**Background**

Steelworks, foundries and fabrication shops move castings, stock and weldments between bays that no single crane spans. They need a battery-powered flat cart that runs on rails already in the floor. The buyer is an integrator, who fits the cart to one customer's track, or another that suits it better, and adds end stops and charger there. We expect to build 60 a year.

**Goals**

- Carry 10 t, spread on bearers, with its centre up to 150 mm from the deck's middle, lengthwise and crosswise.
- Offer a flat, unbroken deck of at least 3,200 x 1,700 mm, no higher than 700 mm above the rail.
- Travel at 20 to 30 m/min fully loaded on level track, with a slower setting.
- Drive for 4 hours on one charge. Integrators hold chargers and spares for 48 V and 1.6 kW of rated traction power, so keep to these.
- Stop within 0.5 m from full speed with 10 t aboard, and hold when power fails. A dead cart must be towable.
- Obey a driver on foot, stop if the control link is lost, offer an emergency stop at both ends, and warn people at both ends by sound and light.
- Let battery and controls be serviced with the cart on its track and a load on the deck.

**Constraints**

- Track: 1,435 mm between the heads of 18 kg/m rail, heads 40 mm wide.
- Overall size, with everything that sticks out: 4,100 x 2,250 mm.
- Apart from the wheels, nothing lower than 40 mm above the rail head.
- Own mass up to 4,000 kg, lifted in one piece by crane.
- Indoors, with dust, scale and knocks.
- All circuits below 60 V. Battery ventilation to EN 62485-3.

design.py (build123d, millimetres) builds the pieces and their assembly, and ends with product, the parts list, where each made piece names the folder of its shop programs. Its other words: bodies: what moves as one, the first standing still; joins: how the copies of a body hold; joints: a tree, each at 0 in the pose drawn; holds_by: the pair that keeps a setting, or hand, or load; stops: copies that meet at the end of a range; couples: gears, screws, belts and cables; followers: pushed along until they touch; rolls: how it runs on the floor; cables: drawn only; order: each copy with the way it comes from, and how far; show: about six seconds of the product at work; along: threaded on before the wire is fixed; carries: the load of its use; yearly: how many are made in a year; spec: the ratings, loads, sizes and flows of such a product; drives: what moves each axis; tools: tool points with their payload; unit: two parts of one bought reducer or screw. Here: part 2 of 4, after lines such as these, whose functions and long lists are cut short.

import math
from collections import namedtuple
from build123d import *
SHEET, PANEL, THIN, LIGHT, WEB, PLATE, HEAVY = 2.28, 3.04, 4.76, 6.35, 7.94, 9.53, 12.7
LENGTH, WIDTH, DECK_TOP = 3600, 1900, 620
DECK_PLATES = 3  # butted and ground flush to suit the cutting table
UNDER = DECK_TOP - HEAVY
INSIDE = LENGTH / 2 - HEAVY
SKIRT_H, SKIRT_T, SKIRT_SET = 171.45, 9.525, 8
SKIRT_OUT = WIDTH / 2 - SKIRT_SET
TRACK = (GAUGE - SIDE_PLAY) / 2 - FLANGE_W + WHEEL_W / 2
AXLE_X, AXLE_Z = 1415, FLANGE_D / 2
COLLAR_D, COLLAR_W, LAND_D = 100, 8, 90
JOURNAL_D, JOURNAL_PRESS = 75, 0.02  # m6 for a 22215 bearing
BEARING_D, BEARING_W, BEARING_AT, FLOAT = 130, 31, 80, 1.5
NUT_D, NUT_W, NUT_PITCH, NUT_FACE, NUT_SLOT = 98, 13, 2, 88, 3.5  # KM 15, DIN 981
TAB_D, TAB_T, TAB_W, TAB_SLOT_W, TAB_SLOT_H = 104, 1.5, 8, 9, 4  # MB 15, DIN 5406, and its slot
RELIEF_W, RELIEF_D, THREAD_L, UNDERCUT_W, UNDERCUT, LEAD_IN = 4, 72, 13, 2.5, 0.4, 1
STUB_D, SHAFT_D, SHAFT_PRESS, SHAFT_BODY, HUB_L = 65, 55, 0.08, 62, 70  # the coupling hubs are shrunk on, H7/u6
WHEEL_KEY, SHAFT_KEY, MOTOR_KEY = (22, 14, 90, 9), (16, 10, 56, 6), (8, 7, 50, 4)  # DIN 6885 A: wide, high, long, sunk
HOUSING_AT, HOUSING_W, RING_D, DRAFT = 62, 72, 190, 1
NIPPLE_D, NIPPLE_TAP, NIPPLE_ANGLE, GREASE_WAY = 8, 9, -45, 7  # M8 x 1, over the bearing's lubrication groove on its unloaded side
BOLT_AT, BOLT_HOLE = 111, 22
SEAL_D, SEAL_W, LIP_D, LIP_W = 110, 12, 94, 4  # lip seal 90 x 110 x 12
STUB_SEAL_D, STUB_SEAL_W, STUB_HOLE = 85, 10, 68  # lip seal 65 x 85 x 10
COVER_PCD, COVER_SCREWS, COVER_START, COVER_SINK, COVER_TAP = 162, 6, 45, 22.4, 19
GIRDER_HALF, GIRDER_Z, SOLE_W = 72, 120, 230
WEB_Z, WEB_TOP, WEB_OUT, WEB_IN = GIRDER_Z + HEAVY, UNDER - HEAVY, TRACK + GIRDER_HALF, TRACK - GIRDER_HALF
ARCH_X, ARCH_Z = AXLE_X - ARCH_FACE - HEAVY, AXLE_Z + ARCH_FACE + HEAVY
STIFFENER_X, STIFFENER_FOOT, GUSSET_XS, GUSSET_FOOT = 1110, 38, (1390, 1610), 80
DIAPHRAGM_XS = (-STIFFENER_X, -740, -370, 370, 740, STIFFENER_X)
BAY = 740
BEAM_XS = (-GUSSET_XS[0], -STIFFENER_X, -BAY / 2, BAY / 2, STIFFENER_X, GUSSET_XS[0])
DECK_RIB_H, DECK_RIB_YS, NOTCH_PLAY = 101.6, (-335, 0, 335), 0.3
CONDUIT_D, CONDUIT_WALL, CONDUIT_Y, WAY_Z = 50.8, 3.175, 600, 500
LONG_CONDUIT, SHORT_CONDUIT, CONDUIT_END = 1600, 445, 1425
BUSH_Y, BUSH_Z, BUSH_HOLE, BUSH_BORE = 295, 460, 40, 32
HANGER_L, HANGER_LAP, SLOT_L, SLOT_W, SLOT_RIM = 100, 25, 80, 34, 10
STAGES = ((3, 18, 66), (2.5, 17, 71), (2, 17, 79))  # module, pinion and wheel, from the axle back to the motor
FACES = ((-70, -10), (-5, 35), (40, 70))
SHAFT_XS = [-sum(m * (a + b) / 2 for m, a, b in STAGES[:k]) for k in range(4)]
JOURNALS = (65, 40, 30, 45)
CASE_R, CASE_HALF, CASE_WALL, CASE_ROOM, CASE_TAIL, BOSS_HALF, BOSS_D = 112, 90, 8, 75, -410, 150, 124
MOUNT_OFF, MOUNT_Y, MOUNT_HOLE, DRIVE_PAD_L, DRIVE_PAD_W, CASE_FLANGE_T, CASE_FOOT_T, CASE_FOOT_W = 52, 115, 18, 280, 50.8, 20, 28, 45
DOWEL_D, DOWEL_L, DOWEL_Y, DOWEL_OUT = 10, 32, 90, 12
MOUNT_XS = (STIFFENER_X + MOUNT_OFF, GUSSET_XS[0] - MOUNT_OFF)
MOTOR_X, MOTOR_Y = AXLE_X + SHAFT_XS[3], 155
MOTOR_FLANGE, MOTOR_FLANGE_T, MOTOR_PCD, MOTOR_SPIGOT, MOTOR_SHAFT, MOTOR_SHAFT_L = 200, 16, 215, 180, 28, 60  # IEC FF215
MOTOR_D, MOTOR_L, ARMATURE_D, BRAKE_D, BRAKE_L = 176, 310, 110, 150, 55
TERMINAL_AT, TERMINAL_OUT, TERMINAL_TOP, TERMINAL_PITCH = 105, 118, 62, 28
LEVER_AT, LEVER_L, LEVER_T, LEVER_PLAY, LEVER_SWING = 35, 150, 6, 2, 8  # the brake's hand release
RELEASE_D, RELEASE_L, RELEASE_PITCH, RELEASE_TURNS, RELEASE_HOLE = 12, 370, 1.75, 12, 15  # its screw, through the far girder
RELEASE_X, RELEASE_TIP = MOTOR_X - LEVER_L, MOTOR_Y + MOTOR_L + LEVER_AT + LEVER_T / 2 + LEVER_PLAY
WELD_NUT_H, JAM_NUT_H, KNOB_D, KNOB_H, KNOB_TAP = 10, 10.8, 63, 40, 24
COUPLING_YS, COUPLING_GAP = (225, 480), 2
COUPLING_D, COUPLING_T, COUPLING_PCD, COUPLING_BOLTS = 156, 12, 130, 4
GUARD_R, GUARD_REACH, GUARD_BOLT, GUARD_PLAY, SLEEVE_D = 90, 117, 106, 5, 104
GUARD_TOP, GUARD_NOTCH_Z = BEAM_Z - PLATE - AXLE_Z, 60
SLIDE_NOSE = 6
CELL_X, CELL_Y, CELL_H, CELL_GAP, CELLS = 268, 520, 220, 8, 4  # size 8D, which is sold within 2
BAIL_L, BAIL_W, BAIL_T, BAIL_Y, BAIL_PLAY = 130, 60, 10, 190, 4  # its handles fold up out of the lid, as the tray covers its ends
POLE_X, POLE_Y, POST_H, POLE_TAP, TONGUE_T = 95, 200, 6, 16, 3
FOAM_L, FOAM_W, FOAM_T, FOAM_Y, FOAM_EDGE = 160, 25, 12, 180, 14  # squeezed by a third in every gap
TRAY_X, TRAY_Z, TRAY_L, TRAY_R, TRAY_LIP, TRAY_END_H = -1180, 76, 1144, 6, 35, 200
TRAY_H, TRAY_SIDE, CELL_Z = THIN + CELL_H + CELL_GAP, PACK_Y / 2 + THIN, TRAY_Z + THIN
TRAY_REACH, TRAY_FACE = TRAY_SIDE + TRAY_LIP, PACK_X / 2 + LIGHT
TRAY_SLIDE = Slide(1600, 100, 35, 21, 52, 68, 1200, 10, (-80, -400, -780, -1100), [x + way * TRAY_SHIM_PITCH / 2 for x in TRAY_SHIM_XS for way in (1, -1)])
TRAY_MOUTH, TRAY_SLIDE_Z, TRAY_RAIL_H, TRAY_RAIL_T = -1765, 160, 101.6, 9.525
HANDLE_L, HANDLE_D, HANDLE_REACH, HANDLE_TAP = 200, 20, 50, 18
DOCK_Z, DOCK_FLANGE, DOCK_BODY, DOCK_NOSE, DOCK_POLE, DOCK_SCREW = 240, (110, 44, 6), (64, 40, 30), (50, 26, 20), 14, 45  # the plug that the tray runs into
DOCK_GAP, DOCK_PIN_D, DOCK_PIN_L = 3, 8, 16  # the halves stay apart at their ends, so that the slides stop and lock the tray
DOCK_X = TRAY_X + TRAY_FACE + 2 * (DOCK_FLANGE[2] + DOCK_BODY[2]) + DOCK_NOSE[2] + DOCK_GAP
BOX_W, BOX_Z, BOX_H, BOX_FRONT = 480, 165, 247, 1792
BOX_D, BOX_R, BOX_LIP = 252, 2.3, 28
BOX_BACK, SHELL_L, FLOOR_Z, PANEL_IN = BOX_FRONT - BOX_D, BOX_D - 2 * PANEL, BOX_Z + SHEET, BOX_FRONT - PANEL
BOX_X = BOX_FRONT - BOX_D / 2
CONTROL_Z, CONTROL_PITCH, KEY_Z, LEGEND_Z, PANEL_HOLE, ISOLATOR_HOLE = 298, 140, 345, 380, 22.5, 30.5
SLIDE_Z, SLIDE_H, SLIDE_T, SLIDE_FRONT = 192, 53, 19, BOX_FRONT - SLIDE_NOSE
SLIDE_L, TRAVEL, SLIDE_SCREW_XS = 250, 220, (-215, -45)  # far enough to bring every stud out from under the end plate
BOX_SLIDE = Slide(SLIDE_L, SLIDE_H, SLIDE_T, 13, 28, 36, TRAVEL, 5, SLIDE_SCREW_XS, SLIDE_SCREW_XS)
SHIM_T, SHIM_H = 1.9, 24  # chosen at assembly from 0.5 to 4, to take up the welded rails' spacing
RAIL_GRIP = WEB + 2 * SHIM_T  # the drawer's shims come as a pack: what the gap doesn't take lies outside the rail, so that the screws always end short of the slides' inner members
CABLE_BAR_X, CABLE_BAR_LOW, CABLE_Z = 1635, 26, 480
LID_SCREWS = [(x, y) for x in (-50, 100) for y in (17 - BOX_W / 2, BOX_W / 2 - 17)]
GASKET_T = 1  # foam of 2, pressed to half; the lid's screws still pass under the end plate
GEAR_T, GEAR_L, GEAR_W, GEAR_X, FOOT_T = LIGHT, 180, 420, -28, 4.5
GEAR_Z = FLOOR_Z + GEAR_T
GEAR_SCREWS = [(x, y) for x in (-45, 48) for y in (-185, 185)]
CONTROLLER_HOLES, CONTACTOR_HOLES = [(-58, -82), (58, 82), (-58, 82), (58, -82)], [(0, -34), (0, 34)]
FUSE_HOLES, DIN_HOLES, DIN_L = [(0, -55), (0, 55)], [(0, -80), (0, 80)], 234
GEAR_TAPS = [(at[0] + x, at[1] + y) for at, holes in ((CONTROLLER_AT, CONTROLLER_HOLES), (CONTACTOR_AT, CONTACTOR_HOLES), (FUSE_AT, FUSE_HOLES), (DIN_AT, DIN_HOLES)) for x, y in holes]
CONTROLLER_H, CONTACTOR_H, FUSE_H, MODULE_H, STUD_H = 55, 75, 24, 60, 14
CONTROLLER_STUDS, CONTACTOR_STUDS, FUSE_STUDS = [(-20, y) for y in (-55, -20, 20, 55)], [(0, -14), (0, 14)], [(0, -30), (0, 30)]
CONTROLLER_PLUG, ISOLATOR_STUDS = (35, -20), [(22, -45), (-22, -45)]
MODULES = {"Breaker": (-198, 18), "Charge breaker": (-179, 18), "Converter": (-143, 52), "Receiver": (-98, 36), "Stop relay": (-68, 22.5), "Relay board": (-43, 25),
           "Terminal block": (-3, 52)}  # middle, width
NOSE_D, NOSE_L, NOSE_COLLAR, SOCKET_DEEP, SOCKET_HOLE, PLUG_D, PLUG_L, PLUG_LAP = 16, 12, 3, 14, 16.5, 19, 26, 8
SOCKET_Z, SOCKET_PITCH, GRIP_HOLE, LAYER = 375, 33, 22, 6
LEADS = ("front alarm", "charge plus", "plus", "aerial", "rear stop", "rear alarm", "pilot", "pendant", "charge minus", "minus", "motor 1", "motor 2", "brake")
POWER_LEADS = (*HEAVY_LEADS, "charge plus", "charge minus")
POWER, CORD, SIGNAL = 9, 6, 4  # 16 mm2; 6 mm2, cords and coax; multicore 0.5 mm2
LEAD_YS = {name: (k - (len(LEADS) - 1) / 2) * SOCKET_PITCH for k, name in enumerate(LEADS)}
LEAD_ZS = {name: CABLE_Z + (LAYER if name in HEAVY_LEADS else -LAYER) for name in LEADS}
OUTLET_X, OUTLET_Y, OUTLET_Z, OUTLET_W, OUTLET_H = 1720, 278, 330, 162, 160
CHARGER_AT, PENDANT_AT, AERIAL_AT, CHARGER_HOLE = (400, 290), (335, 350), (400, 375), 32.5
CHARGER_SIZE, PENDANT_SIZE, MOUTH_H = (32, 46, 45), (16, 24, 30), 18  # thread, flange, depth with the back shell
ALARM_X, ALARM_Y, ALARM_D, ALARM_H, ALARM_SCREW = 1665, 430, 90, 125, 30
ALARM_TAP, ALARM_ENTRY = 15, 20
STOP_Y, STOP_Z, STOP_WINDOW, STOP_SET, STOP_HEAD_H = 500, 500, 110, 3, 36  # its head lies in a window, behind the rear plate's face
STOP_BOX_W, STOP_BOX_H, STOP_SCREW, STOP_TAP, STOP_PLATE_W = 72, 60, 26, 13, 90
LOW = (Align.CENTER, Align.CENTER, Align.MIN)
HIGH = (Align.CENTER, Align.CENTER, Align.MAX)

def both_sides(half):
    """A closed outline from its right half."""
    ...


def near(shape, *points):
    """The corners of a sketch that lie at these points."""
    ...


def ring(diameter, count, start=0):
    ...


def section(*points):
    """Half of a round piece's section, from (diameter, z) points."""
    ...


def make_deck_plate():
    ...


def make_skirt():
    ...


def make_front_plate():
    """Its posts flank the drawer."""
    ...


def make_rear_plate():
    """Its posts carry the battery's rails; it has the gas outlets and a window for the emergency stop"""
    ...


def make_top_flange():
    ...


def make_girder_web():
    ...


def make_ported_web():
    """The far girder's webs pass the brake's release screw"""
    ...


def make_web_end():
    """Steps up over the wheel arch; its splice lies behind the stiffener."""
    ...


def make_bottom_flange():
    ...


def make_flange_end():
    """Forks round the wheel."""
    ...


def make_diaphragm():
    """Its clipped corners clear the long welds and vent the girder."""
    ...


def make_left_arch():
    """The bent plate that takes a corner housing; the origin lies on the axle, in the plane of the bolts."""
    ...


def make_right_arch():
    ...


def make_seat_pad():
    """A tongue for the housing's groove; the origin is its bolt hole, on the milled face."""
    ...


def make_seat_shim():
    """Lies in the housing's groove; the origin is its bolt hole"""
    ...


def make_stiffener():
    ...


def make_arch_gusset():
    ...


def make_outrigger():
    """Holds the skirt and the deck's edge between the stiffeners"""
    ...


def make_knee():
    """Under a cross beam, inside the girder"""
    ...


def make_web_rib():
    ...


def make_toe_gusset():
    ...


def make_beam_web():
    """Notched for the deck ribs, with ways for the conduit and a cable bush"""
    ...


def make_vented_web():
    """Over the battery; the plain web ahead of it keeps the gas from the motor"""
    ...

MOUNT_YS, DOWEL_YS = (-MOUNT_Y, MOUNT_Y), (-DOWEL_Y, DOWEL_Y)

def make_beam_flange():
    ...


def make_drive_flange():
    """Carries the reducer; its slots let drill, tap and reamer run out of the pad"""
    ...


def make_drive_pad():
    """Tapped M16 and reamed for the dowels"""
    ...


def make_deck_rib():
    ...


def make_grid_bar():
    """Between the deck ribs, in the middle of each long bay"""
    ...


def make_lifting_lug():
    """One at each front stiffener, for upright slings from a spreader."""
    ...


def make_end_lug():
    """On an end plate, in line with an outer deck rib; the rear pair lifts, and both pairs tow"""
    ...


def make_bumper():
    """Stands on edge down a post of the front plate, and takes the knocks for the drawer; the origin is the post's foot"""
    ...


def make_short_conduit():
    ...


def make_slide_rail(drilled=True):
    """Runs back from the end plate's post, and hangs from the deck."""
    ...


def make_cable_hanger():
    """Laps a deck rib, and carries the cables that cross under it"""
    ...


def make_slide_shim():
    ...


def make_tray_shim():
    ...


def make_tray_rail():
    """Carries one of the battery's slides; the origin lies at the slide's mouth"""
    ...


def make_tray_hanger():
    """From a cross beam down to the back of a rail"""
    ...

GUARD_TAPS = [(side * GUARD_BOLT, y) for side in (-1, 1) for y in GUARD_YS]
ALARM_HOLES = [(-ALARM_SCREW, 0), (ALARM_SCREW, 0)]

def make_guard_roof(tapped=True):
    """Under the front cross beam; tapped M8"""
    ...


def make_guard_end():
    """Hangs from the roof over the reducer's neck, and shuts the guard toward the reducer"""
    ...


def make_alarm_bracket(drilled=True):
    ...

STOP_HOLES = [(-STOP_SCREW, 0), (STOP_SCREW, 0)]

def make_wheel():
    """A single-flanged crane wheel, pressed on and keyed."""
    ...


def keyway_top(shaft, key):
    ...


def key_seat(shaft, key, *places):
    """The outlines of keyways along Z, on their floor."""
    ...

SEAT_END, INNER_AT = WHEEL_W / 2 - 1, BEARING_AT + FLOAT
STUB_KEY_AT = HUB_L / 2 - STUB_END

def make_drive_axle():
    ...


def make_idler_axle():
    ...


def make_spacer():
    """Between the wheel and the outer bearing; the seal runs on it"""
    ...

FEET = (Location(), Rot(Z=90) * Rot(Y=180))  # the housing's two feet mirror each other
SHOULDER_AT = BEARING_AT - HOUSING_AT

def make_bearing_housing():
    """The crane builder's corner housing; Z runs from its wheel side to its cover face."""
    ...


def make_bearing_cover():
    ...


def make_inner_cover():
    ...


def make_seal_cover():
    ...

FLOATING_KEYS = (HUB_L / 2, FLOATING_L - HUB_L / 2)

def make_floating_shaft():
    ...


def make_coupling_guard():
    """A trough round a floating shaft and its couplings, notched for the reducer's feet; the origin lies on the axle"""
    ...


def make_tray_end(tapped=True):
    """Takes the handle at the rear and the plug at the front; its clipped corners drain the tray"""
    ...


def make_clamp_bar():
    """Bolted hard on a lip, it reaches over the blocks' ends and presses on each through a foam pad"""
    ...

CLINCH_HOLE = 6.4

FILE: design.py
def make_lid_gasket():
    """Glued under the lid; it seals on the shell's lips and on the top edges of front and back"""
    with BuildPart() as gasket:
        with BuildSketch():
            RectangleRounded(BOX_D, BOX_W - 2 * SHEET, BOX_R)
            Rectangle(BOX_D - 2 * BOX_LIP, BOX_W - 2 * BOX_LIP, mode=Mode.SUBTRACT)
            with Locations(*LID_SCREWS):
                Circle(5.5 / 2, mode=Mode.SUBTRACT)
        extrude(amount=GASKET_T)
    return gasket.part


def make_mounting_plate(tapped=True):
    """Spreads the controller's heat into the floor; tapped M5"""
    with BuildPart() as plate:
        with BuildSketch():
            with Locations((GEAR_X, 0)):
                RectangleRounded(GEAR_L, GEAR_W, 5)
        extrude(amount=GEAR_T)
        if tapped:
            with Locations(*GEAR_SCREWS, *GEAR_TAPS):
                Hole(5 / 2)
    return plate.part


# ---------------------------------------------------------------- bought parts

HEXAGONS = {8: (13, 5.3), 10: (16, 6.4), 20: (30, 12.5)}  # ISO 4017: across flats, head
WASHERS = {5: (10, 1, 5.3), 10: (20, 2, 10.5), 20: (37, 3, 21)}  # ISO 7089
BUTTONS = {5: (9.5, 2.75, 3), 10: (17.5, 5.5, 6)}  # ISO 7380: head, its height, key
SPRINGS = {8: (14.8, 2), 12: (21.1, 2.5), 16: (27.4, 3.5)}  # DIN 127 B, pressed flat


def turned(*points):
    with BuildPart() as part:
        revolve(section(*points), axis=Axis.Z)
    return part.part


def hexagon(flats):
    with BuildSketch() as outline:
        RegularPolygon(flats / 2, 6, major_radius=False)
    return outline.sketch


def make_bolt(d, length):
    with BuildPart() as bolt:
        extrude(hexagon(HEXAGONS[d][0]), amount=HEXAGONS[d][1])
        Cylinder(d / 2, length, align=HIGH)
    return bolt.part


def make_screw(d, length, head, high, key):
    with BuildPart() as screw:
        Cylinder(head / 2, high, align=LOW)
        Cylinder(d / 2, length, align=HIGH)
        extrude(Pos(Z=high) * hexagon(key), amount=-high / 2, mode=Mode.SUBTRACT)
    return screw.part


def make_cover_screw():
    with BuildPart() as screw:
        revolve(section((0, -35), (10, -35), (10, (10 - COVER_SINK) / 2), (COVER_SINK, 0), (0, 0)), axis=Axis.Z)
        extrude(hexagon(6), amount=-4, mode=Mode.SUBTRACT)
    return screw.part


def make_button_screw(d, length):
    head, high, key = BUTTONS[d]
    with BuildPart() as screw:
        revolve(section((0, -length), (d, -length), (d, 0), (head, 0), (head, 0.15 * high), (0.91 * head, 0.4 * high), (0.4 * head, high), (0, high)), axis=Axis.Z)
        extrude(Pos(Z=high) * hexagon(key), amount=-0.6 * high, mode=Mode.SUBTRACT)
    return screw.part


def make_nut(d, flats, high, insert=0):
    with BuildPart() as nut:
        extrude(hexagon(flats), amount=high)
        if insert:
            Cylinder(0.45 * flats, high + insert, align=LOW)
        Hole(d / 2)
    return nut.part


def make_washer(d):
    outside, thick, bore = WASHERS[d]
    return turned((bore, 0), (outside, 0), (outside, thick), (bore, thick))


def make_spring_washer(d):
    outside, thick = SPRINGS[d]
    return turned((d + 0.2, 0), (outside, 0), (outside, thick), (d + 0.2, thick))


def make_key(size):
    with BuildPart() as key:
        with BuildSketch():
            SlotOverall(size[2], size[0], rotation=90)
        extrude(amount=size[1])
    return key.part


def make_inner_ring():
    """With the envelope of its two rows of rollers."""
    d, w = JOURNAL_D, BEARING_W
    return turned((d, 1.5), (d + 3, 0), (88, 0), (88, 3), (119, 3), (119, w - 3), (88, w - 3), (88, w), (d + 3, w), (d, w - 1.5))


def make_outer_ring():
    d, w = BEARING_D, BEARING_W
    return turned((115, 0), (d - 3, 0), (d, 1.5), (d, w - 1.5), (d - 3, w), (115, w), (115, w - 2.95), (119.06, w - 2.95), (119.06, 2.95), (115, 2.95))


def make_lip_seal(bore, outside, wide):
    return turned((bore + 3, 0), (outside, 0), (outside, wide), (outside - 4, wide), (outside - 4, 3), (bore + 7, 3), (bore + 6, wide - 2), (bore, wide - 2), (bore, wide - 4), (bore + 3, 3))


def make_lock_nut():
    """Its slots are open to the front, for a face spanner."""
    with BuildPart() as nut:
        revolve(section((JOURNAL_D, 0), (NUT_FACE, 0), (NUT_D, 3), (NUT_D, NUT_W), (JOURNAL_D, NUT_W)), axis=Axis.Z)
        with PolarLocations(NUT_D / 2, 4):
            Box(2 * NUT_SLOT, TAB_W, NUT_W, align=LOW, mode=Mode.SUBTRACT)
    return nut.part


def make_tab_washer():
    """Its inner tab lies in the axle's slot; one outer tab is knocked into a slot of the nut from the front."""
    with BuildPart() as washer:
        with BuildSketch():
            Circle(NUT_FACE / 2)
            with PolarLocations(TAB_D / 2, 17):
                Rectangle(TAB_D - NUT_FACE, TAB_W - 1, align=(Align.MAX, Align.CENTER))
            Circle(JOURNAL_D / 2 + 0.05, mode=Mode.SUBTRACT)
            with Locations((JOURNAL_D / 2, 0)):
                Rectangle(2 * TAB_SLOT_H - 1, TAB_W)
        extrude(amount=TAB_T)
        with Locations((NUT_D / 2 - NUT_SLOT / 2, 0)):
            Box(TAB_T, TAB_W - 1, TAB_W, align=LOW)
    return washer.part


def make_nipple():
    with BuildPart() as nipple:
        extrude(hexagon(9), amount=3)
        revolve(section((2, -6), (NIPPLE_D, -6), (NIPPLE_D, 0), (4.6, 3), (4.6, 5), (6.5, 6.5), (6.5, 7.5), (3.6, 9.5), (2, 9.5)), axis=Axis.Z)
    return nipple.part


COUPLING_HOLES = ring(COUPLING_PCD, COUPLING_BOLTS, 45)


def flanged_hub(*hub):
    """Z = 0 is the flange's face; hub is the outline from the flange to the hub's end."""
    end = COUPLING_GAP + HUB_L
    with BuildPart() as half:
        revolve(section((90, 0), (COUPLING_D, 0), (COUPLING_D, COUPLING_T), *hub, (hub[-1][0], end), (SHAFT_D + 2 * LEAD_IN, end), (SHAFT_D, end - LEAD_IN),
                        (SHAFT_D, COUPLING_GAP), (90, COUPLING_GAP)), axis=Axis.Z)
        Box(keyway_top(SHAFT_D, SHAFT_KEY), SHAFT_KEY[0], end, align=(Align.MIN, Align.CENTER, Align.MIN), mode=Mode.SUBTRACT)
        with Locations(*COUPLING_HOLES):
            Hole(10.2 / 2)
    return half.part


def make_coupling_half():
    """A crowned hub in its flanged sleeve, on the reducer and on the axle: the only two hinges on each side."""
    return flanged_hub((SLEEVE_D, COUPLING_T), (SLEEVE_D, 46), (96, 50), (84, 50))


def make_rigid_half():
    """Hub and flange in one piece, on each end of a floating shaft, which the two sleeves so carry."""
    return flanged_hub((92, COUPLING_T))


def socket_nose(collar):
    """The threaded and keyed mouth of a connector, on its collar; Z = 0 is its tip."""
    with BuildPart() as nose:
        Cylinder(NOSE_D / 2, NOSE_L, align=HIGH)
        with Locations((0, 0, -NOSE_L)):
            Cylinder(PLUG_D / 2 + 1, collar, align=HIGH)
        Cylinder(6, PLUG_LAP, align=HIGH, mode=Mode.SUBTRACT)
        with Locations((6, 0)):
            Box(3, 2, PLUG_LAP, align=HIGH)
    return nose.part


def make_panel_socket():
    with BuildPart() as socket:
        add(socket_nose(NOSE_COLLAR))
        with Locations((0, 0, -NOSE_L - NOSE_COLLAR)):
            Cylinder(NOSE_D / 2, SOCKET_DEEP, align=HIGH)
    return socket.part


def make_plug():
    """Its keyed insert and its coupling ring; Z = 0 meets the socket's tip. It passes every bush, grommet and conduit."""
    with BuildPart() as plug:
        revolve(section((0, 0.5 - PLUG_LAP), (11.8, 0.5 - PLUG_LAP), (11.8, 0), (NOSE_D, 0), (NOSE_D, -PLUG_LAP), (PLUG_D, -PLUG_LAP), (PLUG_D, 10), (14, PLUG_L), (0, PLUG_L)), axis=Axis.Z)
        with Locations((5.9, 0)):
            Box(3.2, 2.2, PLUG_LAP, align=HIGH, mode=Mode.SUBTRACT)
    return plug.part


MOTOR_HOLES = ring(MOTOR_PCD, 4, 45)
MOUNT_SPOTS = [(x - AXLE_X, y) for x in MOUNT_XS for y in MOUNT_YS]
DOWEL_SPOTS = [(MOUNT_XS[1] - AXLE_X, y) for y in DOWEL_YS]
MOTOR_SOCKETS = [Pos(TERMINAL_TOP, TERMINAL_OUT, TERMINAL_AT + k * TERMINAL_PITCH) * Rot(Y=90) for k in (0, -1, 1)]  # armature, armature, brake and sensors
BLIND_END, OUTPUT_END, MOTOR_KEY_AT = 90, COUPLING_YS[0] - COUPLING_GAP, -MOTOR_SHAFT_L / 2
OUTPUT_KEYS = (HUB_L / 2 - OUTPUT_END, OUTPUT_END - HUB_L / 2)


def motor_flange():
    with BuildSketch() as flange:
        Rectangle(MOTOR_FLANGE, MOTOR_FLANGE)
        Circle(250 / 2, mode=Mode.INTERSECT)
    return flange.sketch


def make_reducer_case():
    """The origin lies on the output shaft; the feet are on top."""
    side = lambda x, y: Pos(x, y, 0) * Rot(X=-90)
    with BuildPart() as case:
        for wall, half, mode in ((0, CASE_HALF, Mode.ADD), (CASE_WALL, CASE_ROOM, Mode.SUBTRACT)):
            with BuildSketch(Plane.XZ) as outline:
                with Locations(((CASE_TAIL + CASE_R) / 2, 0)):
                    Rectangle(CASE_R - CASE_TAIL - 2 * wall, 2 * (CASE_R - wall))
                ends = outline.vertices().group_by(Axis.X)
                fillet(ends[-1], CASE_R - 12 - wall)
                fillet(outline.vertices().group_by(Axis.X)[0], 45 - wall)
            extrude(amount=half, both=True, mode=mode)
        for way in (0, 180):
            with Locations(Rot(X=way) * side(0, CASE_HALF)):
                Cylinder(BOSS_D / 2, BOSS_HALF - CASE_HALF, align=LOW)
            with Locations(*[Rot(X=way) * side(x, CASE_HALF) for x in SHAFT_XS[1:]]):
                Cylinder(40, 5, align=LOW)
        with Locations(*[(x, math.copysign(CASE_HALF + CASE_FOOT_W / 2, y), CASE_R) for x, y in MOUNT_SPOTS]):
            Box(DRIVE_PAD_W, CASE_FOOT_W, CASE_FOOT_T, align=HIGH)
        with Locations(side(SHAFT_XS[3], CASE_HALF)):
            Cylinder(55, MOTOR_Y - CASE_HALF, align=LOW)
        extrude(side(SHAFT_XS[3], MOTOR_Y) * motor_flange(), amount=-CASE_FLANGE_T)
        with Locations(Pos(CASE_TAIL, 0, -55) * Rot(Y=-90), Pos(CASE_TAIL, 0, 0) * Rot(Y=-90), Pos(CASE_TAIL, 0, 55) * Rot(Y=-90)):
            Cylinder(11, 8, align=LOW)  # drain, level and filler plugs
        with Locations(side(0, 0)):
            Cylinder(JOURNALS[0] / 2 + 0.03, 2 * BOSS_HALF, mode=Mode.SUBTRACT)
        for x, d in zip(SHAFT_XS[1:], (*JOURNALS[1:3], 25)):
            with Locations(side(x, 0)):
                Cylinder(d / 2 + 0.03, 2 * BLIND_END + 0.2, mode=Mode.SUBTRACT)
        with Locations(side(SHAFT_XS[3], MOTOR_Y)):
            Cylinder(JOURNALS[3] / 2 + 0.03, MOTOR_Y - CASE_ROOM, align=HIGH, mode=Mode.SUBTRACT)
            Cylinder(MOTOR_SPIGOT / 2, 5, align=HIGH, mode=Mode.SUBTRACT)
            with Locations(*MOTOR_HOLES):
                Cylinder(12 / 2, CASE_FLANGE_T, align=HIGH, mode=Mode.SUBTRACT)
        with Locations(*[(x, y, CASE_R) for x, y in MOUNT_SPOTS]):
            Hole(MOUNT_HOLE / 2, CASE_FOOT_T)
        with Locations(*[(x, y, CASE_R) for x, y in DOWEL_SPOTS]):
            CounterSinkHole(DOWEL_D / 2 + 0.02, DOWEL_D / 2 + LEAD_IN, DOWEL_OUT + 2, 90)
    return case.part


def gear_blanks(shaft):
    """The pinion and the wheel on a reducer shaft, at their pitch circles, as (diameter, from, to)."""
    pinion = [(STAGES[shaft - 1][0] * STAGES[shaft - 1][1] - 0.5, *FACES[shaft - 1])] if shaft else []
    wheel = [(STAGES[shaft][0] * STAGES[shaft][2] - 0.5, *FACES[shaft])] if shaft < 3 else []
    return pinion + wheel


def stepped(*rounds):
    with BuildPart() as shaft:
        for d, start, end in rounds:
            with Locations((0, 0, start)):
                Cylinder(d / 2, end - start, align=LOW)
    return shaft.part


def make_reducer_output():
    """The second stage's wheel runs between its collars."""
    collars = [(72, *span) for span in ((0.1 - CASE_ROOM, FACES[0][1]), (FACES[2][0], CASE_ROOM - 0.1))]
    with BuildPart() as shaft:
        add(stepped((SHAFT_D + SHAFT_PRESS, -OUTPUT_END, OUTPUT_END), (JOURNALS[0], HUB_L - OUTPUT_END, OUTPUT_END - HUB_L), *collars, *gear_blanks(0)))
        extrude(key_seat(SHAFT_D, SHAFT_KEY, *OUTPUT_KEYS), amount=SHAFT_KEY[1], mode=Mode.SUBTRACT)
    return shaft.part


def make_layshaft(k):
    return stepped((JOURNALS[k], -BLIND_END, BLIND_END), *gear_blanks(k))


def make_reducer_input():
    with BuildPart() as shaft:
        add(stepped((25, -BLIND_END, CASE_ROOM), (52, CASE_ROOM - 3, CASE_ROOM - 0.1), (JOURNALS[3], CASE_ROOM - 3, MOTOR_Y - 6), *gear_blanks(3)))
        with Locations((0, 0, MOTOR_Y)):
            Cylinder(MOTOR_SHAFT / 2 + 0.01, MOTOR_SHAFT_L + 2, align=HIGH, mode=Mode.SUBTRACT)
            Box(keyway_top(MOTOR_SHAFT, MOTOR_KEY), MOTOR_KEY[0], MOTOR_SHAFT_L + 2, align=(Align.MIN, Align.CENTER, Align.MAX), mode=Mode.SUBTRACT)
    return shaft.part


def make_motor_stator():
    """Z runs from the flange's face to the brake; the terminal box lies toward +Y."""
    with BuildPart() as stator:
        extrude(motor_flange(), amount=MOTOR_FLANGE_T)
        add(stepped((MOTOR_SPIGOT - 0.05, -4, 0), (MOTOR_D - 8, 0, MOTOR_L), (MOTOR_D, 40, 225), (MOTOR_D, 240, 290)))
        with Locations((0, TERMINAL_OUT - 8, TERMINAL_AT)):
            Box(90, 64, 104)
        with Locations(*MOTOR_SOCKETS):
            add(socket_nose(8))
        add(stepped((35.06, -4, MOTOR_L), (ARMATURE_D + 1.5, 30, 230), (150, 230, MOTOR_L - 20)), mode=Mode.SUBTRACT)
        with Locations(*MOTOR_HOLES):
            Hole(14.5 / 2)
    return stator.part


def make_motor_rotor():
    with BuildPart() as rotor:
        add(stepped((MOTOR_SHAFT, -MOTOR_SHAFT_L, 0), (35, 0, MOTOR_L), (50, 30.1, MOTOR_L - 20.1), (ARMATURE_D, 40, 220), (76, 235, 280), (25, MOTOR_L, MOTOR_L + 30)))
        extrude(key_seat(MOTOR_SHAFT, MOTOR_KEY, MOTOR_KEY_AT), amount=MOTOR_KEY[1], mode=Mode.SUBTRACT)
    return rotor.part


def make_brake_body():
    """Magnet, springs, armature plate and release switch."""
    with BuildPart() as brake:
        Cylinder(BRAKE_D / 2, BRAKE_L, align=LOW)
        add(stepped((124, 0, 12.3), (44, 0, BRAKE_L - 10)), mode=Mode.SUBTRACT)
        with Locations(*[Pos(side * BRAKE_D / 2, 0, LEVER_AT) * Rot(Y=90) for side in (-1, 1)]):
            Cylinder(4.05, 18, mode=Mode.SUBTRACT)
    return brake.part


def make_brake_lever():
    """A yoke that rocks about X on two pins, with a paddle for the release screw."""
    r = BRAKE_D / 2 + 2
    with BuildPart() as lever:
        with BuildSketch():
            Circle(r + LEVER_T)
            with Locations((0, 8)):
                Rectangle(2 * BRAKE_D, BRAKE_D, align=(Align.CENTER, Align.MIN), mode=Mode.SUBTRACT)
            Circle(r, mode=Mode.SUBTRACT)
        extrude(amount=8, both=True)
        with BuildSketch():
            with Locations((0, -LEVER_L)):
                Circle(18)
                Rectangle(20, LEVER_L - r - 1, align=(Align.CENTER, Align.MIN))
        extrude(amount=LEVER_T / 2, both=True)
        with Locations(*[Pos(side * (r - 4), 0) * Rot(Y=90) for side in (-1, 1)]):
            Cylinder(4, 12)
    return lever.part


def make_star_knob():
    """Z = 0 is the face of its hub."""
    with BuildPart() as knob:
        with BuildSketch(Plane.XY.offset(KNOB_H / 2)):
            Circle(KNOB_D / 2)
            with PolarLocations(KNOB_D / 2 + 4, 7):
                Circle(10, mode=Mode.SUBTRACT)
        extrude(amount=KNOB_H / 2)
        Cylinder(13, KNOB_H / 2, align=LOW)
        Cylinder(RELEASE_D / 2, KNOB_TAP, align=LOW, mode=Mode.SUBTRACT)
    return knob.part


def make_brake_disc():
    return turned((25, 0), (120, 0), (120, 11), (40, 11), (40, 24), (25, 24))


POLES = [(-POLE_X, POLE_Y), (POLE_X, POLE_Y)]  # plus, minus


def make_cell():
    """Six cells in one case, with both poles at one end and two folding handles sunk in the lid."""
    with BuildPart() as cell:
        Box(CELL_X, CELL_Y, CELL_H, align=LOW)
        with BuildSketch(Plane.XY.offset(CELL_H)):
            with Locations((0, -BAIL_Y), (0, BAIL_Y)):
                Rectangle(BAIL_L + 2 * BAIL_PLAY, BAIL_W + 2 * BAIL_PLAY)
                Rectangle(BAIL_L, BAIL_W, mode=Mode.SUBTRACT)
                Rectangle(BAIL_L - 2 * BAIL_T, BAIL_W - 2 * BAIL_T)
        extrude(amount=-BAIL_T, mode=Mode.SUBTRACT)
        with Locations(*[(x, y, CELL_H) for x, y in POLES]):
            Cylinder(10, POST_H, align=LOW)
        with Locations(*[(x, y, CELL_H + POST_H) for x, y in POLES]):
            Hole(8 / 2, POLE_TAP)
    return cell.part


def make_foam_pad():
    """Z = 0 is its sticky side."""
    with BuildPart() as pad:
        Box(FOAM_L, FOAM_W, FOAM_T, align=LOW)
    return pad.part


LUG_L, LUG_RISE, FUSE_L, CAP_D, CAP_WALL = 40, 6, 115, 30, 2


def lug_tongue(length):
    with BuildPart() as tongue:
        with Locations((-9, 0)):
            Box(length + 9, 16, TONGUE_T, align=(Align.MIN, Align.CENTER, Align.MIN))
        Hole(8.4 / 2)
    return tongue.part


def make_cable_lug():
    with BuildPart() as lug:
        add(lug_tongue(17))
        with Locations(Pos(LUG_L, 0, LUG_RISE) * Rot(Y=90)):
            Cylinder(LUG_RISE - 0.2, 25, align=HIGH)
    return lug.part


def make_pole_fuse():
    """Its covered holder lies on the block's lid, with a tongue on the pole and the lead in its far end."""
    with BuildPart() as fuse:
        add(lug_tongue(LUG_L + 4))
        with Locations((FUSE_L, 0, -POST_H)):
            Box(FUSE_L - LUG_L - 3, 32, 20, align=(Align.MAX, Align.CENTER, Align.MIN))
    return fuse.part


def make_pole_cap():
    """A boot over pole, screw and lug, down to the lid; it grips the screw's head. Z = 0 is the top of the pole."""
    flats, head = HEXAGONS[8]
    seat = TONGUE_T + SPRINGS[8][1]
    with BuildPart() as cap:
        for wall, top, mode in ((0, seat + head + 2 * CAP_WALL, Mode.ADD), (CAP_WALL, seat + 1, Mode.SUBTRACT)):
            with BuildSketch(Plane.XY.offset(-POST_H)):
                Circle(CAP_D / 2 - wall)
                Rectangle(LUG_L + 2, 22 - 2 * wall, align=(Align.MIN, Align.CENTER))
            extrude(amount=POST_H + top, mode=mode)
        with Locations((LUG_L + 2, 0, 0)):
            Box(LUG_L - 11, 2 * LUG_RISE, 2 * LUG_RISE, align=(Align.MAX, Align.CENTER, Align.MIN), mode=Mode.SUBTRACT)
        extrude(Pos(Z=seat) * hexagon(flats - 0.2), amount=head, mode=Mode.SUBTRACT)
    return cap.part


DOCK_PINS = [(side * DOCK_POLE, 0, DOCK_FLANGE[2] + DOCK_BODY[2]) for side in (-1, 1)]


def dock_half(deep):
    """Z = 0 lies on its plate; its two leads leave toward +Y."""
    with BuildPart() as half:
        Box(*DOCK_FLANGE, align=LOW)
        Box(*DOCK_BODY[:2], DOCK_FLANGE[2] + deep, align=LOW)
        with Locations((-DOCK_SCREW, 0), (DOCK_SCREW, 0)):
            Hole(5.5 / 2)
    return half.part


def make_tray_plug():
    """The battery's half, with shrouded contacts in a nose that leads itself in."""
    with BuildPart() as plug:
        add(dock_half(DOCK_BODY[2]))
        with Locations((0, 0, DOCK_FLANGE[2] + DOCK_BODY[2])):
            Box(*DOCK_NOSE, align=LOW)
        chamfer(plug.edges().group_by(Axis.Z)[-1], 3)
        with Locations(*DOCK_PINS):
            Cylinder(DOCK_PIN_D / 2, DOCK_NOSE[2], align=LOW, mode=Mode.SUBTRACT)
    return plug.part


def make_harness_plug():
    """The frame's half, which floats by 3 sideways on its flange."""
    with BuildPart() as plug:
        add(dock_half(DOCK_BODY[2] + DOCK_NOSE[2]))
        with Locations((0, 0, DOCK_FLANGE[2] + DOCK_BODY[2])):
            Box(DOCK_NOSE[0] + 1, DOCK_NOSE[1] + 1, DOCK_NOSE[2], align=LOW, mode=Mode.SUBTRACT)
        with Locations(*DOCK_PINS):
            Cylinder(DOCK_PIN_D / 2, DOCK_PIN_L, align=LOW)
        chamfer(plug.edges().filter_by(GeomType.CIRCLE).group_by(Axis.Z)[-1], LEAD_IN)
    return plug.part


def make_handle():
    half, top, r = HANDLE_L / 2, HANDLE_REACH - HANDLE_D / 2, HANDLE_D / 2
    with BuildPart() as handle:
        with BuildLine(Plane.XZ) as bow:
            FilletPolyline((-half, 0), (-half, top), (half, top), (half, 0), radius=HANDLE_D)
        with BuildSketch():
            with Locations((-half, 0)):
                Circle(r)
        sweep(path=bow.line)
        with Locations((-half, 0), (half, 0)):
            Cylinder(10 / 2, HANDLE_TAP, align=LOW, mode=Mode.SUBTRACT)
    return handle.part


def make_grommet():
    with BuildPart() as grommet:
        for rim, start, end in ((1.5, -1.5, 0), (0, 0, PANEL), (1.5, PANEL, PANEL + 1.5)):
            with BuildSketch(Plane.XY.offset(start)):
                SlotOverall(SLOT_L + 2 * rim, SLOT_W + 2 * rim)
                SlotOverall(SLOT_L - 4, SLOT_W - 4, mode=Mode.SUBTRACT)
            extrude(amount=end - start)
    return grommet.part


def snap_bush(hole, bore, plate):
    b = hole - 0.1
    return turned((b - 3, -4), (b - 1, -4), (b + 1, -0.05), (b, -0.05), (b, plate), (b + 6, plate), (b + 6, plate + 3), (bore, plate + 3), (bore, plate), (b - 3, plate))


def make_conduit_bush():
    """Z = 0 lies against the tube's end."""
    bore = CONDUIT_D - 2 * CONDUIT_WALL + 0.04
    return turned((40, -12), (bore - 1, -12), (bore, -10), (bore, 0), (CONDUIT_D + 2, 0), (CONDUIT_D + 2, 4), (44, 4), (40, 2))


STOP_PEG = (-20, -10)


def make_slide_outer(size):
    """X points out of its mouth, Y outward from what it carries."""
    with BuildPart() as outer:
        with BuildSketch(Plane.YZ):
            with Locations((2, 0)):
                Rectangle(size.thick - 2, size.high, align=(Align.MIN, Align.CENTER))
                Rectangle(3, size.neck + 0.4, align=(Align.MIN, Align.CENTER), mode=Mode.SUBTRACT)
            with Locations((4.9, 0)):
                Rectangle(size.core - 4.8, size.head + 0.2, align=(Align.MIN, Align.CENTER), mode=Mode.SUBTRACT)
        extrude(amount=-size.long)
        with Locations((STOP_PEG[0], size.core - 1, 10)):
            Box(STOP_PEG[1] - STOP_PEG[0], 5, 5, align=(Align.MIN, Align.CENTER, Align.CENTER))
        with Locations(*[Pos(x, size.thick, 0) * Rot(X=-90) for x in size.outer_xs]):
            Hole(size.screw / 2, size.thick - size.core)
    return outer.part


def make_slide_inner(size):
    with BuildPart() as inner:
        with BuildSketch(Plane.YZ.offset(SLIDE_NOSE)):
            Rectangle(size.core, size.neck, align=(Align.MIN, Align.CENTER))
            with Locations((5, 0)):
                Rectangle(size.core - 5, size.head, align=(Align.MIN, Align.CENTER))
        extrude(amount=-size.long - SLIDE_NOSE)
        with Locations((STOP_PEG[1], size.core - 1, 10)):
            Box(STOP_PEG[1] - STOP_PEG[0] + size.travel, 6, 6, align=(Align.MAX, Align.CENTER, Align.CENTER), mode=Mode.SUBTRACT)
        with Locations(*[Pos(x, 0, 0) * Rot(X=90) for x in size.inner_xs]):
            Hole(size.screw / 2)
    return inner.part


def make_slide_lever():
    with BuildPart() as lever:
        with BuildSketch(Plane.XZ) as paddle:
            Rectangle(24, 34, align=(Align.MIN, Align.CENTER))
            fillet(paddle.vertices().group_by(Axis.X)[-1], 10)
        extrude(amount=-13)
    return lever.part


def power_unit(foot, holes, body, studs):
    """A unit on a foot with screw holes, with studs for its heavy cables on top."""
    with BuildPart() as unit:
        Box(*foot, FOOT_T, align=LOW)
        Box(*body, align=LOW)
        with Locations(*[(x, y, body[2]) for x, y in studs]):
            Cylinder(7, STUD_H, align=LOW)
        with Locations(*holes):
            Hole(5.5 / 2)
    return unit.part


def make_controller():
    with BuildPart() as controller:
        add(power_unit((140, 180), CONTROLLER_HOLES, (124, 148, CONTROLLER_H), CONTROLLER_STUDS))
        with Locations((*CONTROLLER_PLUG, CONTROLLER_H)):
            Box(20, 60, STUD_H, align=LOW)
    return controller.part


def make_contactor():
    return power_unit((50, 84), CONTACTOR_HOLES, (46, 52, CONTACTOR_H), CONTACTOR_STUDS)


def make_main_fuse():
    with BuildPart() as fuse:
        add(power_unit((36, 126), FUSE_HOLES, (30, 90, FUSE_H), FUSE_STUDS))
        with Locations((0, 0, FUSE_H)):
            Box(22, 36, 10, align=LOW)
    return fuse.part


def make_din_rail():
    """Top-hat rail 35 x 7.5 to EN 60715."""
    with BuildPart() as rail:
        with BuildSketch(Plane.XZ):
            Polygon(*both_sides([(13.5, 0), (13.5, 6.5), (17.5, 6.5), (17.5, 7.5), (12.5, 7.5), (12.5, 1)]), align=None)
        extrude(amount=DIN_L / 2, both=True)
        with Locations(*DIN_HOLES):
            Hole(5.5 / 2)
    return rail.part


MODULE_STEP, MODULE_SCREWS = 45, 34


def make_module(name):
    """A housing for the top-hat rail, with a row of terminals on each shoulder."""
    with BuildPart() as module:
        with BuildSketch(Plane.XZ):
            Polygon(*both_sides([(17.55, 7.5), (17.55, 6.45), (17.1, 6.45), (18, 4), (44, 4), (44, MODULE_STEP), (22.5, MODULE_STEP), (22.5, MODULE_H)]), align=None)
        extrude(amount=MODULES[name][1] / 2, both=True)
    return module.part


def make_isolator():
    """Z = 0 lies against the inside of the panel."""
    with BuildPart() as isolator:
        Box(80, 60, 70, align=HIGH)
        add(stepped((30, 0, 12), (10, 12, 40)))
        with Locations(*[Pos(x, 30, z) * Rot(X=-90) for x, z in ISOLATOR_STUDS]):
            Cylinder(7, STUD_H, align=LOW)
    return isolator.part


def make_isolator_nut():
    return turned((30, 0), (40, 0), (40, 7), (37, 9), (30, 9))


def mushroom(neck, head, start, brim, top):
    with BuildSketch(Plane.XZ) as half:
        Polygon((0, start), (neck / 2, start), (neck / 2, brim - 4), (head / 2, brim), (head / 2, top - 3), (0, top), align=None)
        fillet(near(half, (head / 2, top - 3)), head / 9)
    return half.sketch


def make_isolator_knob():
    with BuildPart() as knob:
        revolve(mushroom(34, 64, 14, 38, 58), axis=Axis.Z)
        with Locations((0, 0, 14)):
            Cylinder(10 / 2, 27, align=LOW, mode=Mode.SUBTRACT)
    return knob.part


BLOCK_L, BARREL_L = 50, 12


def make_contact_block():
    with BuildPart() as block:
        Cylinder(15, BLOCK_L, align=HIGH)
        with Locations((0, 0, -BARREL_L)):
            Box(30, 40, BLOCK_L - BARREL_L, align=HIGH)
        Hole(22 / 2, BARREL_L - 1)
    return block.part


def bezel():
    return turned((0, -BARREL_L), (22, -BARREL_L), (22, 0), (30, 0), (30, 8), (27, 10), (0, 10))


def make_stop_head():
    with BuildPart() as head:
        add(bezel())
        revolve(mushroom(24, 42, 10, 22, STOP_HEAD_H), axis=Axis.Z)
    return head.part


STOP_SOCKET = Pos(Z=-STOP_BOX_H - THIN - NOSE_L) * Rot(X=180)


def make_stop_box():
    """A sealed case with its contacts; Z = 0 is its lid, and its socket points back through the bracket."""
    with BuildPart() as box:
        with BuildSketch():
            RectangleRounded(STOP_BOX_W, STOP_BOX_W, 6)
        extrude(amount=-STOP_BOX_H)
        with Locations(STOP_SOCKET):
            add(socket_nose(THIN))
        Cylinder(22 / 2, BARREL_L + 1, align=HIGH, mode=Mode.SUBTRACT)
        with Locations(*[(x, y, -STOP_BOX_H) for x, y in STOP_HOLES]):
            Cylinder(5 / 2, STOP_TAP, align=LOW, mode=Mode.SUBTRACT)
    return box.part


def make_selector_head():
    with BuildPart() as head:
        add(bezel())
        add(stepped((23, 10, 15)))
        with BuildSketch(Plane.XY.offset(15)):
            SlotOverall(30, 8, rotation=90)
        extrude(amount=14)
    return head.part


def make_key_head():
    """The lock with its key in it."""
    with BuildPart() as head:
        add(bezel())
        with BuildSketch(Plane.YZ):
            with Locations((0, 16)):
                Rectangle(8, 16)
            with Locations((0, 36)):
                SlotOverall(30, 20, rotation=90)
                SlotOverall(20, 11, rotation=90, mode=Mode.SUBTRACT)
        extrude(amount=1.2, both=True)
    return head.part


def make_legend_plate():
    with BuildPart() as plate:
        Box(44, 16, 1, align=LOW)
    return plate.part


def make_socket(thread, flange, deep):
    """Z = 0 lies against the front of the bracket; its leads leave a sealed back shell."""
    return turned((0, -deep), (thread, -deep), (thread, 0), (flange, 0), (flange, 4), (thread + 4, 4), (thread + 4, MOUTH_H), (thread - 2, MOUTH_H), (thread - 2, 6), (0, 6))


def make_socket_cap(thread):
    """Z = 0 seals on the socket's mouth."""
    return turned((0, 0), (thread + 4, 0), (thread + 4, -8), (thread + 10, -8), (thread + 10, 4), (thread + 6, 6), (0, 6))


def make_aerial():
    return turned((0, -14), (16, -14), (16, 0), (44, 0), (44, 8), (34, 16), (0, 16))


ALARM_SOCKET = Pos(ALARM_D / 2 + NOSE_COLLAR + NOSE_L, 0, -ALARM_ENTRY) * Rot(Y=90)


def make_alarm():
    """Hangs from its base, lens down; its socket points toward +X."""
    r = ALARM_D / 2
    with BuildPart() as alarm:
        with BuildSketch(Plane.XZ) as half:
            Polygon((0, 0), (r, 0), (r, -40), (r - 5, -40), (r - 8, -ALARM_H), (0, -ALARM_H), align=None)
            fillet(near(half, (r - 8, -ALARM_H)), 20)
        revolve(axis=Axis.Z)
        with Locations(ALARM_SOCKET):
            add(socket_nose(2 * NOSE_COLLAR))
        with Locations(*ALARM_HOLES):
            Hole(5 / 2, ALARM_TAP)
    return alarm.part


# ---------------------------------------------------------------- places

UP, DOWN, FORE, AFT = (0, 0, 1), (0, 0, -1), (1, 0, 0), (-1, 0, 0)
SIDES = (-1, 1)
CORNERS = [(end, side) for end in (1, -1) for side in SIDES]  # the driven pair first
FLANKS = [(end, side, out) for end, side in CORNERS for out in (1, -1)]  # outboard, then inboard of each wheel
FLIP = Rot(X=180)


def facing(at, z, x):
    return Plane(at, x_dir=x, z_dir=z).location


def across(x, y, z, way, thick):
    """A plate that stands across the cart, centred on x, with its own X toward way x Y."""
    return facing((x - way * thick / 2, y, z), (way, 0, 0), (0, way, 0))


def along(x, y, z, way, thick):
    """A plate that stands along the cart, centred on y, with its own X toward way x X."""
    return facing((x, y + way * thick / 2, z), (0, -way, 0), (way, 0, 0))


def level(x, y, z, way=1):
    return facing((x, y, z), UP, (way, 0, 0))

def on_axis(x, y, way):
    """Z along way x Y, at the height of the axles, with the keyways up."""
    return facing((x, y, AXLE_Z), (0, way, 0), UP)


def keyed(shaft, key, z):
    return Plane.YZ.offset(shaft / 2 - key[3]).location * Pos(Y=z)


def flank_y(side, out, distance):
    return side * (TRACK + out * distance)


def housing_place(end, side, out):
    way = side * out
    return facing((end * AXLE_X, flank_y(side, out, HOUSING_AT), AXLE_Z), (0, way, 0), (end, 0, 0) if way == -end else DOWN)


def panel(y, z, x=PANEL_IN):
    return facing((x, y, z), FORE, (0, 1, 0))


HUBS = [on_axis(end * AXLE_X, side * TRACK, side) for end, side in CORNERS]
HOUSINGS = [housing_place(*flank) for flank in FLANKS]
COVERS = [housing * Pos(Z=HOUSING_W) for housing in HOUSINGS]
BEARINGS = [housing * Pos(Z=SHOULDER_AT + (FLOAT if out < 0 else 0)) for housing, (end, side, out) in zip(HOUSINGS, FLANKS)]
NUT_SEATS = [on_axis(end * AXLE_X, flank_y(side, out, BEARING_W + (BEARING_AT if out > 0 else INNER_AT)), side * out) for end, side, out in FLANKS]
BOLTS = [housing * Pos(Z=HOUSING_W / 2) * foot * Rot(X=-90) * Pos(X=BOLT_AT) for housing in HOUSINGS for foot in FEET]
ARCHES = {hand: [flank for flank in FLANKS if math.prod(flank) == hand] for hand in (1, -1)}
GUSSETS = [(end, side, out, x) for end, side, out in FLANKS for x in GUSSET_XS[out < 0:]]
PLAIN_BEAMS, DRIVE_BEAMS = BEAM_XS[:4], BEAM_XS[4:]
GRID = [(x, side * DECK_RIB_YS[-1] / 2) for x in (-BAY, 0, BAY) for side in SIDES]
HANGER_X = 1735
SHORT_CONDUIT_X = CONDUIT_END - SHORT_CONDUIT / 2
BUSH_XS = (BEAM_XS[2], BEAM_XS[3], BEAM_XS[5])
CONDUIT_MOUTHS = [(middle + way * length / 2, way) for middle, length in ((0, LONG_CONDUIT), *[(end * SHORT_CONDUIT_X, SHORT_CONDUIT) for end in (1, -1)]) for way in (1, -1)]
ALARMS = [level(end * ALARM_X, -end * ALARM_Y, ARCH_Z, -end) for end in (1, -1)]
CABLE_HANGERS = [facing((HANGER_X, y + HEAVY / 2, CABLE_Z), (0, 1, 0), AFT) for y in DECK_RIB_YS]
REAR_STOP = facing((STOP_SET + STOP_HEAD_H - LENGTH / 2, STOP_Y, STOP_Z), AFT, (0, -1, 0))
STOP_BACK = REAR_STOP * Pos(Z=-STOP_BOX_H - THIN)

REDUCER = [on_axis(AXLE_X + x, 0, 1) for x in SHAFT_XS]
MOTOR = on_axis(MOTOR_X, MOTOR_Y, 1)
FLOATING = [on_axis(AXLE_X, side * (COUPLING_YS[0] + COUPLING_GAP), side) for side in SIDES]
COUPLINGS = [(side, y) for side in SIDES for y in COUPLING_YS]
HALVES = [on_axis(AXLE_X, side * y, side * way) for side in SIDES for y, way in zip(COUPLING_YS, (-1, 1))]
COUPLING_PINS = [on_axis(AXLE_X, side * y, side if y == COUPLING_YS[0] else -side) * Pos(*hole) for side, y in COUPLINGS for hole in COUPLING_HOLES]
SHAFT_KEYS = [shaft * keyed(SHAFT_D, SHAFT_KEY, z) for k in (0, 1) for shaft, z in ((REDUCER[0], OUTPUT_KEYS[k]), *[(FLOATING[k], z) for z in FLOATING_KEYS], (HUBS[k], STUB_KEY_AT))]
MOUNTS = [Pos(AXLE_X + x, y, AXLE_Z + CASE_R - CASE_FOOT_T) * FLIP for x, y in MOUNT_SPOTS]
MOTOR_SEATS = [MOTOR * Pos(x, y, MOTOR_FLANGE_T) for x, y in MOTOR_HOLES]
GUARDS = [level(AXLE_X, 0, AXLE_Z, side) for side in SIDES]
GUARD_SEATS = [guard * Pos(x, y, GUARD_TOP - SHEET) * FLIP for guard in GUARDS for x, y in GUARD_TAPS]
RELEASE = on_axis(RELEASE_X, 0, 1)
JAM_NUT_AT = WEB_OUT + WELD_NUT_H + RELEASE_TURNS * RELEASE_PITCH
RELEASE_NUTS = (WEB_IN - JAM_NUT_H, WEB_IN - 2 * JAM_NUT_H, JAM_NUT_AT)  # two stop the screw on its way out, and one on its way in

CELL_XS = [TRAY_X + (k - (CELLS - 1) / 2) * (CELL_X + CELL_GAP) for k in range(CELLS)]
CELL_MIDDLE, CELL_TOP, LIP_Z = CELL_Z + CELL_H / 2, CELL_Z + CELL_H, TRAY_Z + TRAY_H
POLE_SPOTS = [Pos(x + pole_x, pole_y, CELL_TOP + POST_H) * Rot(Z=-90) for x in CELL_XS for pole_x, pole_y in POLES]
CELL_PADS = [*[(k, facing((x, side * CELL_Y / 2, CELL_MIDDLE), (0, side, 0), FORE)) for k, x in enumerate(CELL_XS) for side in SIDES],
             *[(k, facing((CELL_XS[k] + way * CELL_X / 2, side * FOAM_Y, CELL_MIDDLE), (way, 0, 0), UP)) for k, way in ((0, -1), *[(k, 1) for k in range(CELLS)]) for side in SIDES]]
BAR_PADS = [Pos(x, side * (CELL_Y / 2 - FOAM_EDGE), LIP_Z) * FLIP for side in SIDES for x in CELL_XS]
TRAY_SLIDES = [Pos(TRAY_MOUTH, side * TRAY_SIDE, TRAY_SLIDE_Z) * Rot(Z=180) * (FLIP if side > 0 else Location()) for side in SIDES]
TRAY_SEATS = [place * Pos(x, TRAY_SLIDE.thick + SHIM_T + TRAY_RAIL_T) * Rot(X=-90) for place in TRAY_SLIDES for x in TRAY_SLIDE.outer_xs]
TRAY_HANGERS = [(x, side) for side in SIDES for x in BEAM_XS[:3]]
HANDLE = facing((TRAY_X - TRAY_FACE, 0, DOCK_Z), AFT, (0, 1, 0))
DOCKS = [facing((TRAY_X + TRAY_FACE, 0, DOCK_Z), FORE, (0, 1, 0)), facing((DOCK_X, 0, DOCK_Z), AFT, (0, -1, 0))]  # on the tray, on the frame

SLIDES = [Pos(SLIDE_FRONT, side * BOX_W / 2, SLIDE_Z) * (FLIP if side < 0 else Location()) for side in SIDES]
GEAR = Pos(BOX_X, 0, GEAR_Z)
CONTROLS = [panel(CONTROL_PITCH, CONTROL_Z), panel(0, CONTROL_Z), panel(0, KEY_Z)]  # stop, selector, key
ISOLATOR = panel(-CONTROL_PITCH, CONTROL_Z)
RAIL_SEATS = [place * Pos(x, SLIDE_T + RAIL_GRIP) * Rot(X=-90) for place in SLIDES for x in SLIDE_SCREW_XS]

CHARGER, PENDANT, AERIAL = (panel(*at, OUTLET_X) for at in (CHARGER_AT, PENDANT_AT, AERIAL_AT))
BEHIND_BRACKET = Pos(Z=-THIN) * FLIP
SOCKETS = {name: facing((BOX_BACK - NOSE_COLLAR - NOSE_L, y, SOCKET_Z), AFT, UP) for name, y in LEAD_YS.items()}
CORD_LEADS = [name for name in LEADS if name not in POWER_LEADS]
FAR_ENDS = {**{name: MOTOR * socket for name, socket in zip(("motor 1", "motor 2", "brake"), MOTOR_SOCKETS)},
            "front alarm": ALARMS[0] * ALARM_SOCKET, "rear alarm": ALARMS[1] * ALARM_SOCKET, "rear stop": REAR_STOP * STOP_SOCKET}
POWER_PLUGS, CORD_PLUGS = ([*[SOCKETS[name] for name in leads], *[place for name, place in FAR_ENDS.items() if name in leads]] for leads in (POWER_LEADS, CORD_LEADS))
GRIPS = {name: panel(LEAD_YS[name], LEAD_ZS[name], CABLE_BAR_X) for name in LEADS}

if __name__ == "__main__":
    deck_plate, skirt, top_flange, girder_web, web_end = make_deck_plate(), make_skirt(), make_top_flange(), make_girder_web(), make_web_end()
    bottom_flange, flange_end, diaphragm, left_arch, right_arch = make_bottom_flange(), make_flange_end(), make_diaphragm(), make_left_arch(), make_right_arch()
    seat_pad, stiffener, arch_gusset, outrigger, knee, web_rib = make_seat_pad(), make_stiffener(), make_arch_gusset(), make_outrigger(), make_knee(), make_web_rib()
    toe_gusset, beam_web, beam_flange, drive_flange, drive_pad = make_toe_gusset(), make_beam_web(), make_beam_flange(), make_drive_flange(), make_drive_pad()
    deck_rib, lifting_lug, short_conduit, slide_rail, alarm_bracket = make_deck_rib(), make_lifting_lug(), make_short_conduit(), make_slide_rail(), make_alarm_bracket()
    grid_bar, conduit_bush, cable_hanger, grommet = make_grid_bar(), make_conduit_bush(), make_cable_hanger(), make_grommet()
    guard_roof, guard_end, coupling_guard = make_guard_roof(), make_guard_end(), make_coupling_guard()
    ported_web, vented_web, end_lug, bumper, seat_shim, slide_shim = make_ported_web(), make_vented_web(), make_end_lug(), make_bumper(), make_seat_shim(), make_slide_shim()
    tray_rail, tray_hanger, tray_shim, tray_end, clamp_bar = make_tray_rail(), make_tray_hanger(), make_tray_shim(), make_tray_end(), make_clamp_bar()
    wheel, drive_axle, idler_axle, spacer, housing = make_wheel(), make_drive_axle(), make_idler_axle(), make_spacer(), make_bearing_housing()
    bearing_cover, inner_cover, seal_cover, floating_shaft = make_bearing_cover(), make_inner_cover(), make_seal_cover(), make_floating_shaft()
    inner_ring, outer_ring, lock_nut, tab_washer, nipple = make_inner_ring(), make_outer_ring(), make_lock_nut(), make_tab_washer(), make_nipple()
    housing_seal, stub_seal = make_lip_seal(LAND_D, SEAL_D, SEAL_W), make_lip_seal(STUB_D, STUB_SEAL_D, STUB_SEAL_W)
    coupling_half, rigid_half, wheel_key, shaft_key, alarm = make_coupling_half(), make_rigid_half(), make_key(WHEEL_KEY), make_key(SHAFT_KEY), make_alarm()
    cell, foam_pad, cable_lug, pole_cap, panel_socket, plug = make_cell(), make_foam_pad(), make_cable_lug(), make_pole_cap(), make_panel_socket(), make_plug()
    cable_bush, power_grip, cord_grip = snap_bush(BUSH_HOLE, BUSH_BORE, WEB), snap_bush(GRIP_HOLE, POWER, PANEL), snap_bush(GRIP_HOLE, CORD, PANEL)
    slide_outer, slide_inner, tray_outer, tray_inner = make_slide_outer(BOX_SLIDE), make_slide_inner(BOX_SLIDE), make_slide_outer(TRAY_SLIDE), make_slide_inner(TRAY_SLIDE)
    slide_lever, contact_block, stop_head, legend_plate = make_slide_lever(), make_contact_block(), make_stop_head(), make_legend_plate()
    housing_bolt, tray_bolt, clamp_bolt, small_bolt = make_bolt(20, 90), make_bolt(10, 25), make_bolt(8, 25), make_bolt(8, 16)
    housing_washer, tray_washer, rail_washer = make_washer(20), make_washer(10), make_washer(5)
    small_spring, middle_spring, large_spring = make_spring_washer(8), make_spring_washer(12), make_spring_washer(16)
    cover_screw, coupling_screw, motor_screw, mount_bolt = make_cover_screw(), make_screw(10, 40, 16, 10, 8), make_screw(12, 35, 18, 12, 10), make_screw(16, 55, 24, 16, 14)
    unit_screw, plug_screw, stop_screw, rail_screw, alarm_screw = (make_screw(5, length, 8.5, 5, 4) for length in (10, 12, 16, 18, 20))
    tray_screw, short_screw, din_screw = make_button_screw(10, 20), make_button_screw(5, 8), make_button_screw(5, 6)
    housing_nut, coupling_nut, clamp_nut, release_nut, panel_nut = make_nut(20, 30, 18, 6), make_nut(10, 16, 8.4, 3), make_nut(8, 13, 6.8, 2.4), make_nut(12, 18, JAM_NUT_H), make_nut(16, 22, 5)
    dowel = turned((0, 0), (DOWEL_D - 2, 0), (DOWEL_D, 1), (DOWEL_D, DOWEL_L - 1), (DOWEL_D - 2, DOWEL_L), (0, DOWEL_L))
    clinch_nut = turned((5, -0.9), (CLINCH_HOLE, -0.9), (CLINCH_HOLE, 0), (8.7, 0), (8.7, 2), (5, 2))
    assembly = Compound(children=[
        *[Pos((k - 1) * LENGTH / DECK_PLATES, 0, UNDER) * deck_plate for k in range(DECK_PLATES)],  # Deck plate
        *[Pos(0, side * (SKIRT_OUT - SKIRT_T / 2), UNDER) * skirt for side in SIDES],  # Skirt
        across(INSIDE + HEAVY / 2, 0, UNDER, 1, HEAVY) * make_front_plate(),  # Front plate-1
        across(-INSIDE - HEAVY / 2, 0, UNDER, -1, HEAVY) * make_rear_plate(),  # Rear plate-1
        *[Pos(0, side * TRACK, UNDER) * top_flange for side in SIDES],  # Top flange
        *[along(0, flank_y(-1, out, GIRDER_HALF - WEB / 2), WEB_Z, 1, WEB) * girder_web for out in (1, -1)],  # Girder web
        *[along(0, flank_y(1, out, GIRDER_HALF - WEB / 2), WEB_Z, 1, WEB) * ported_web for out in (1, -1)],  # Ported web
        *[along(end * STIFFENER_X, flank_y(side, out, GIRDER_HALF - WEB / 2), WEB_Z, end, WEB) * web_end for end, side, out in FLANKS],  # Web end
        *[Pos(0, side * TRACK, GIRDER_Z) * bottom_flange for side in SIDES],  # Bottom flange
        *[level(end * STIFFENER_X, side * TRACK, GIRDER_Z, end) * flange_end for end, side in CORNERS],  # Flange end
        *[across(x, side * TRACK, WEB_Z, 1, WEB) * diaphragm for side in SIDES for x in DIAPHRAGM_XS],  # Diaphragm
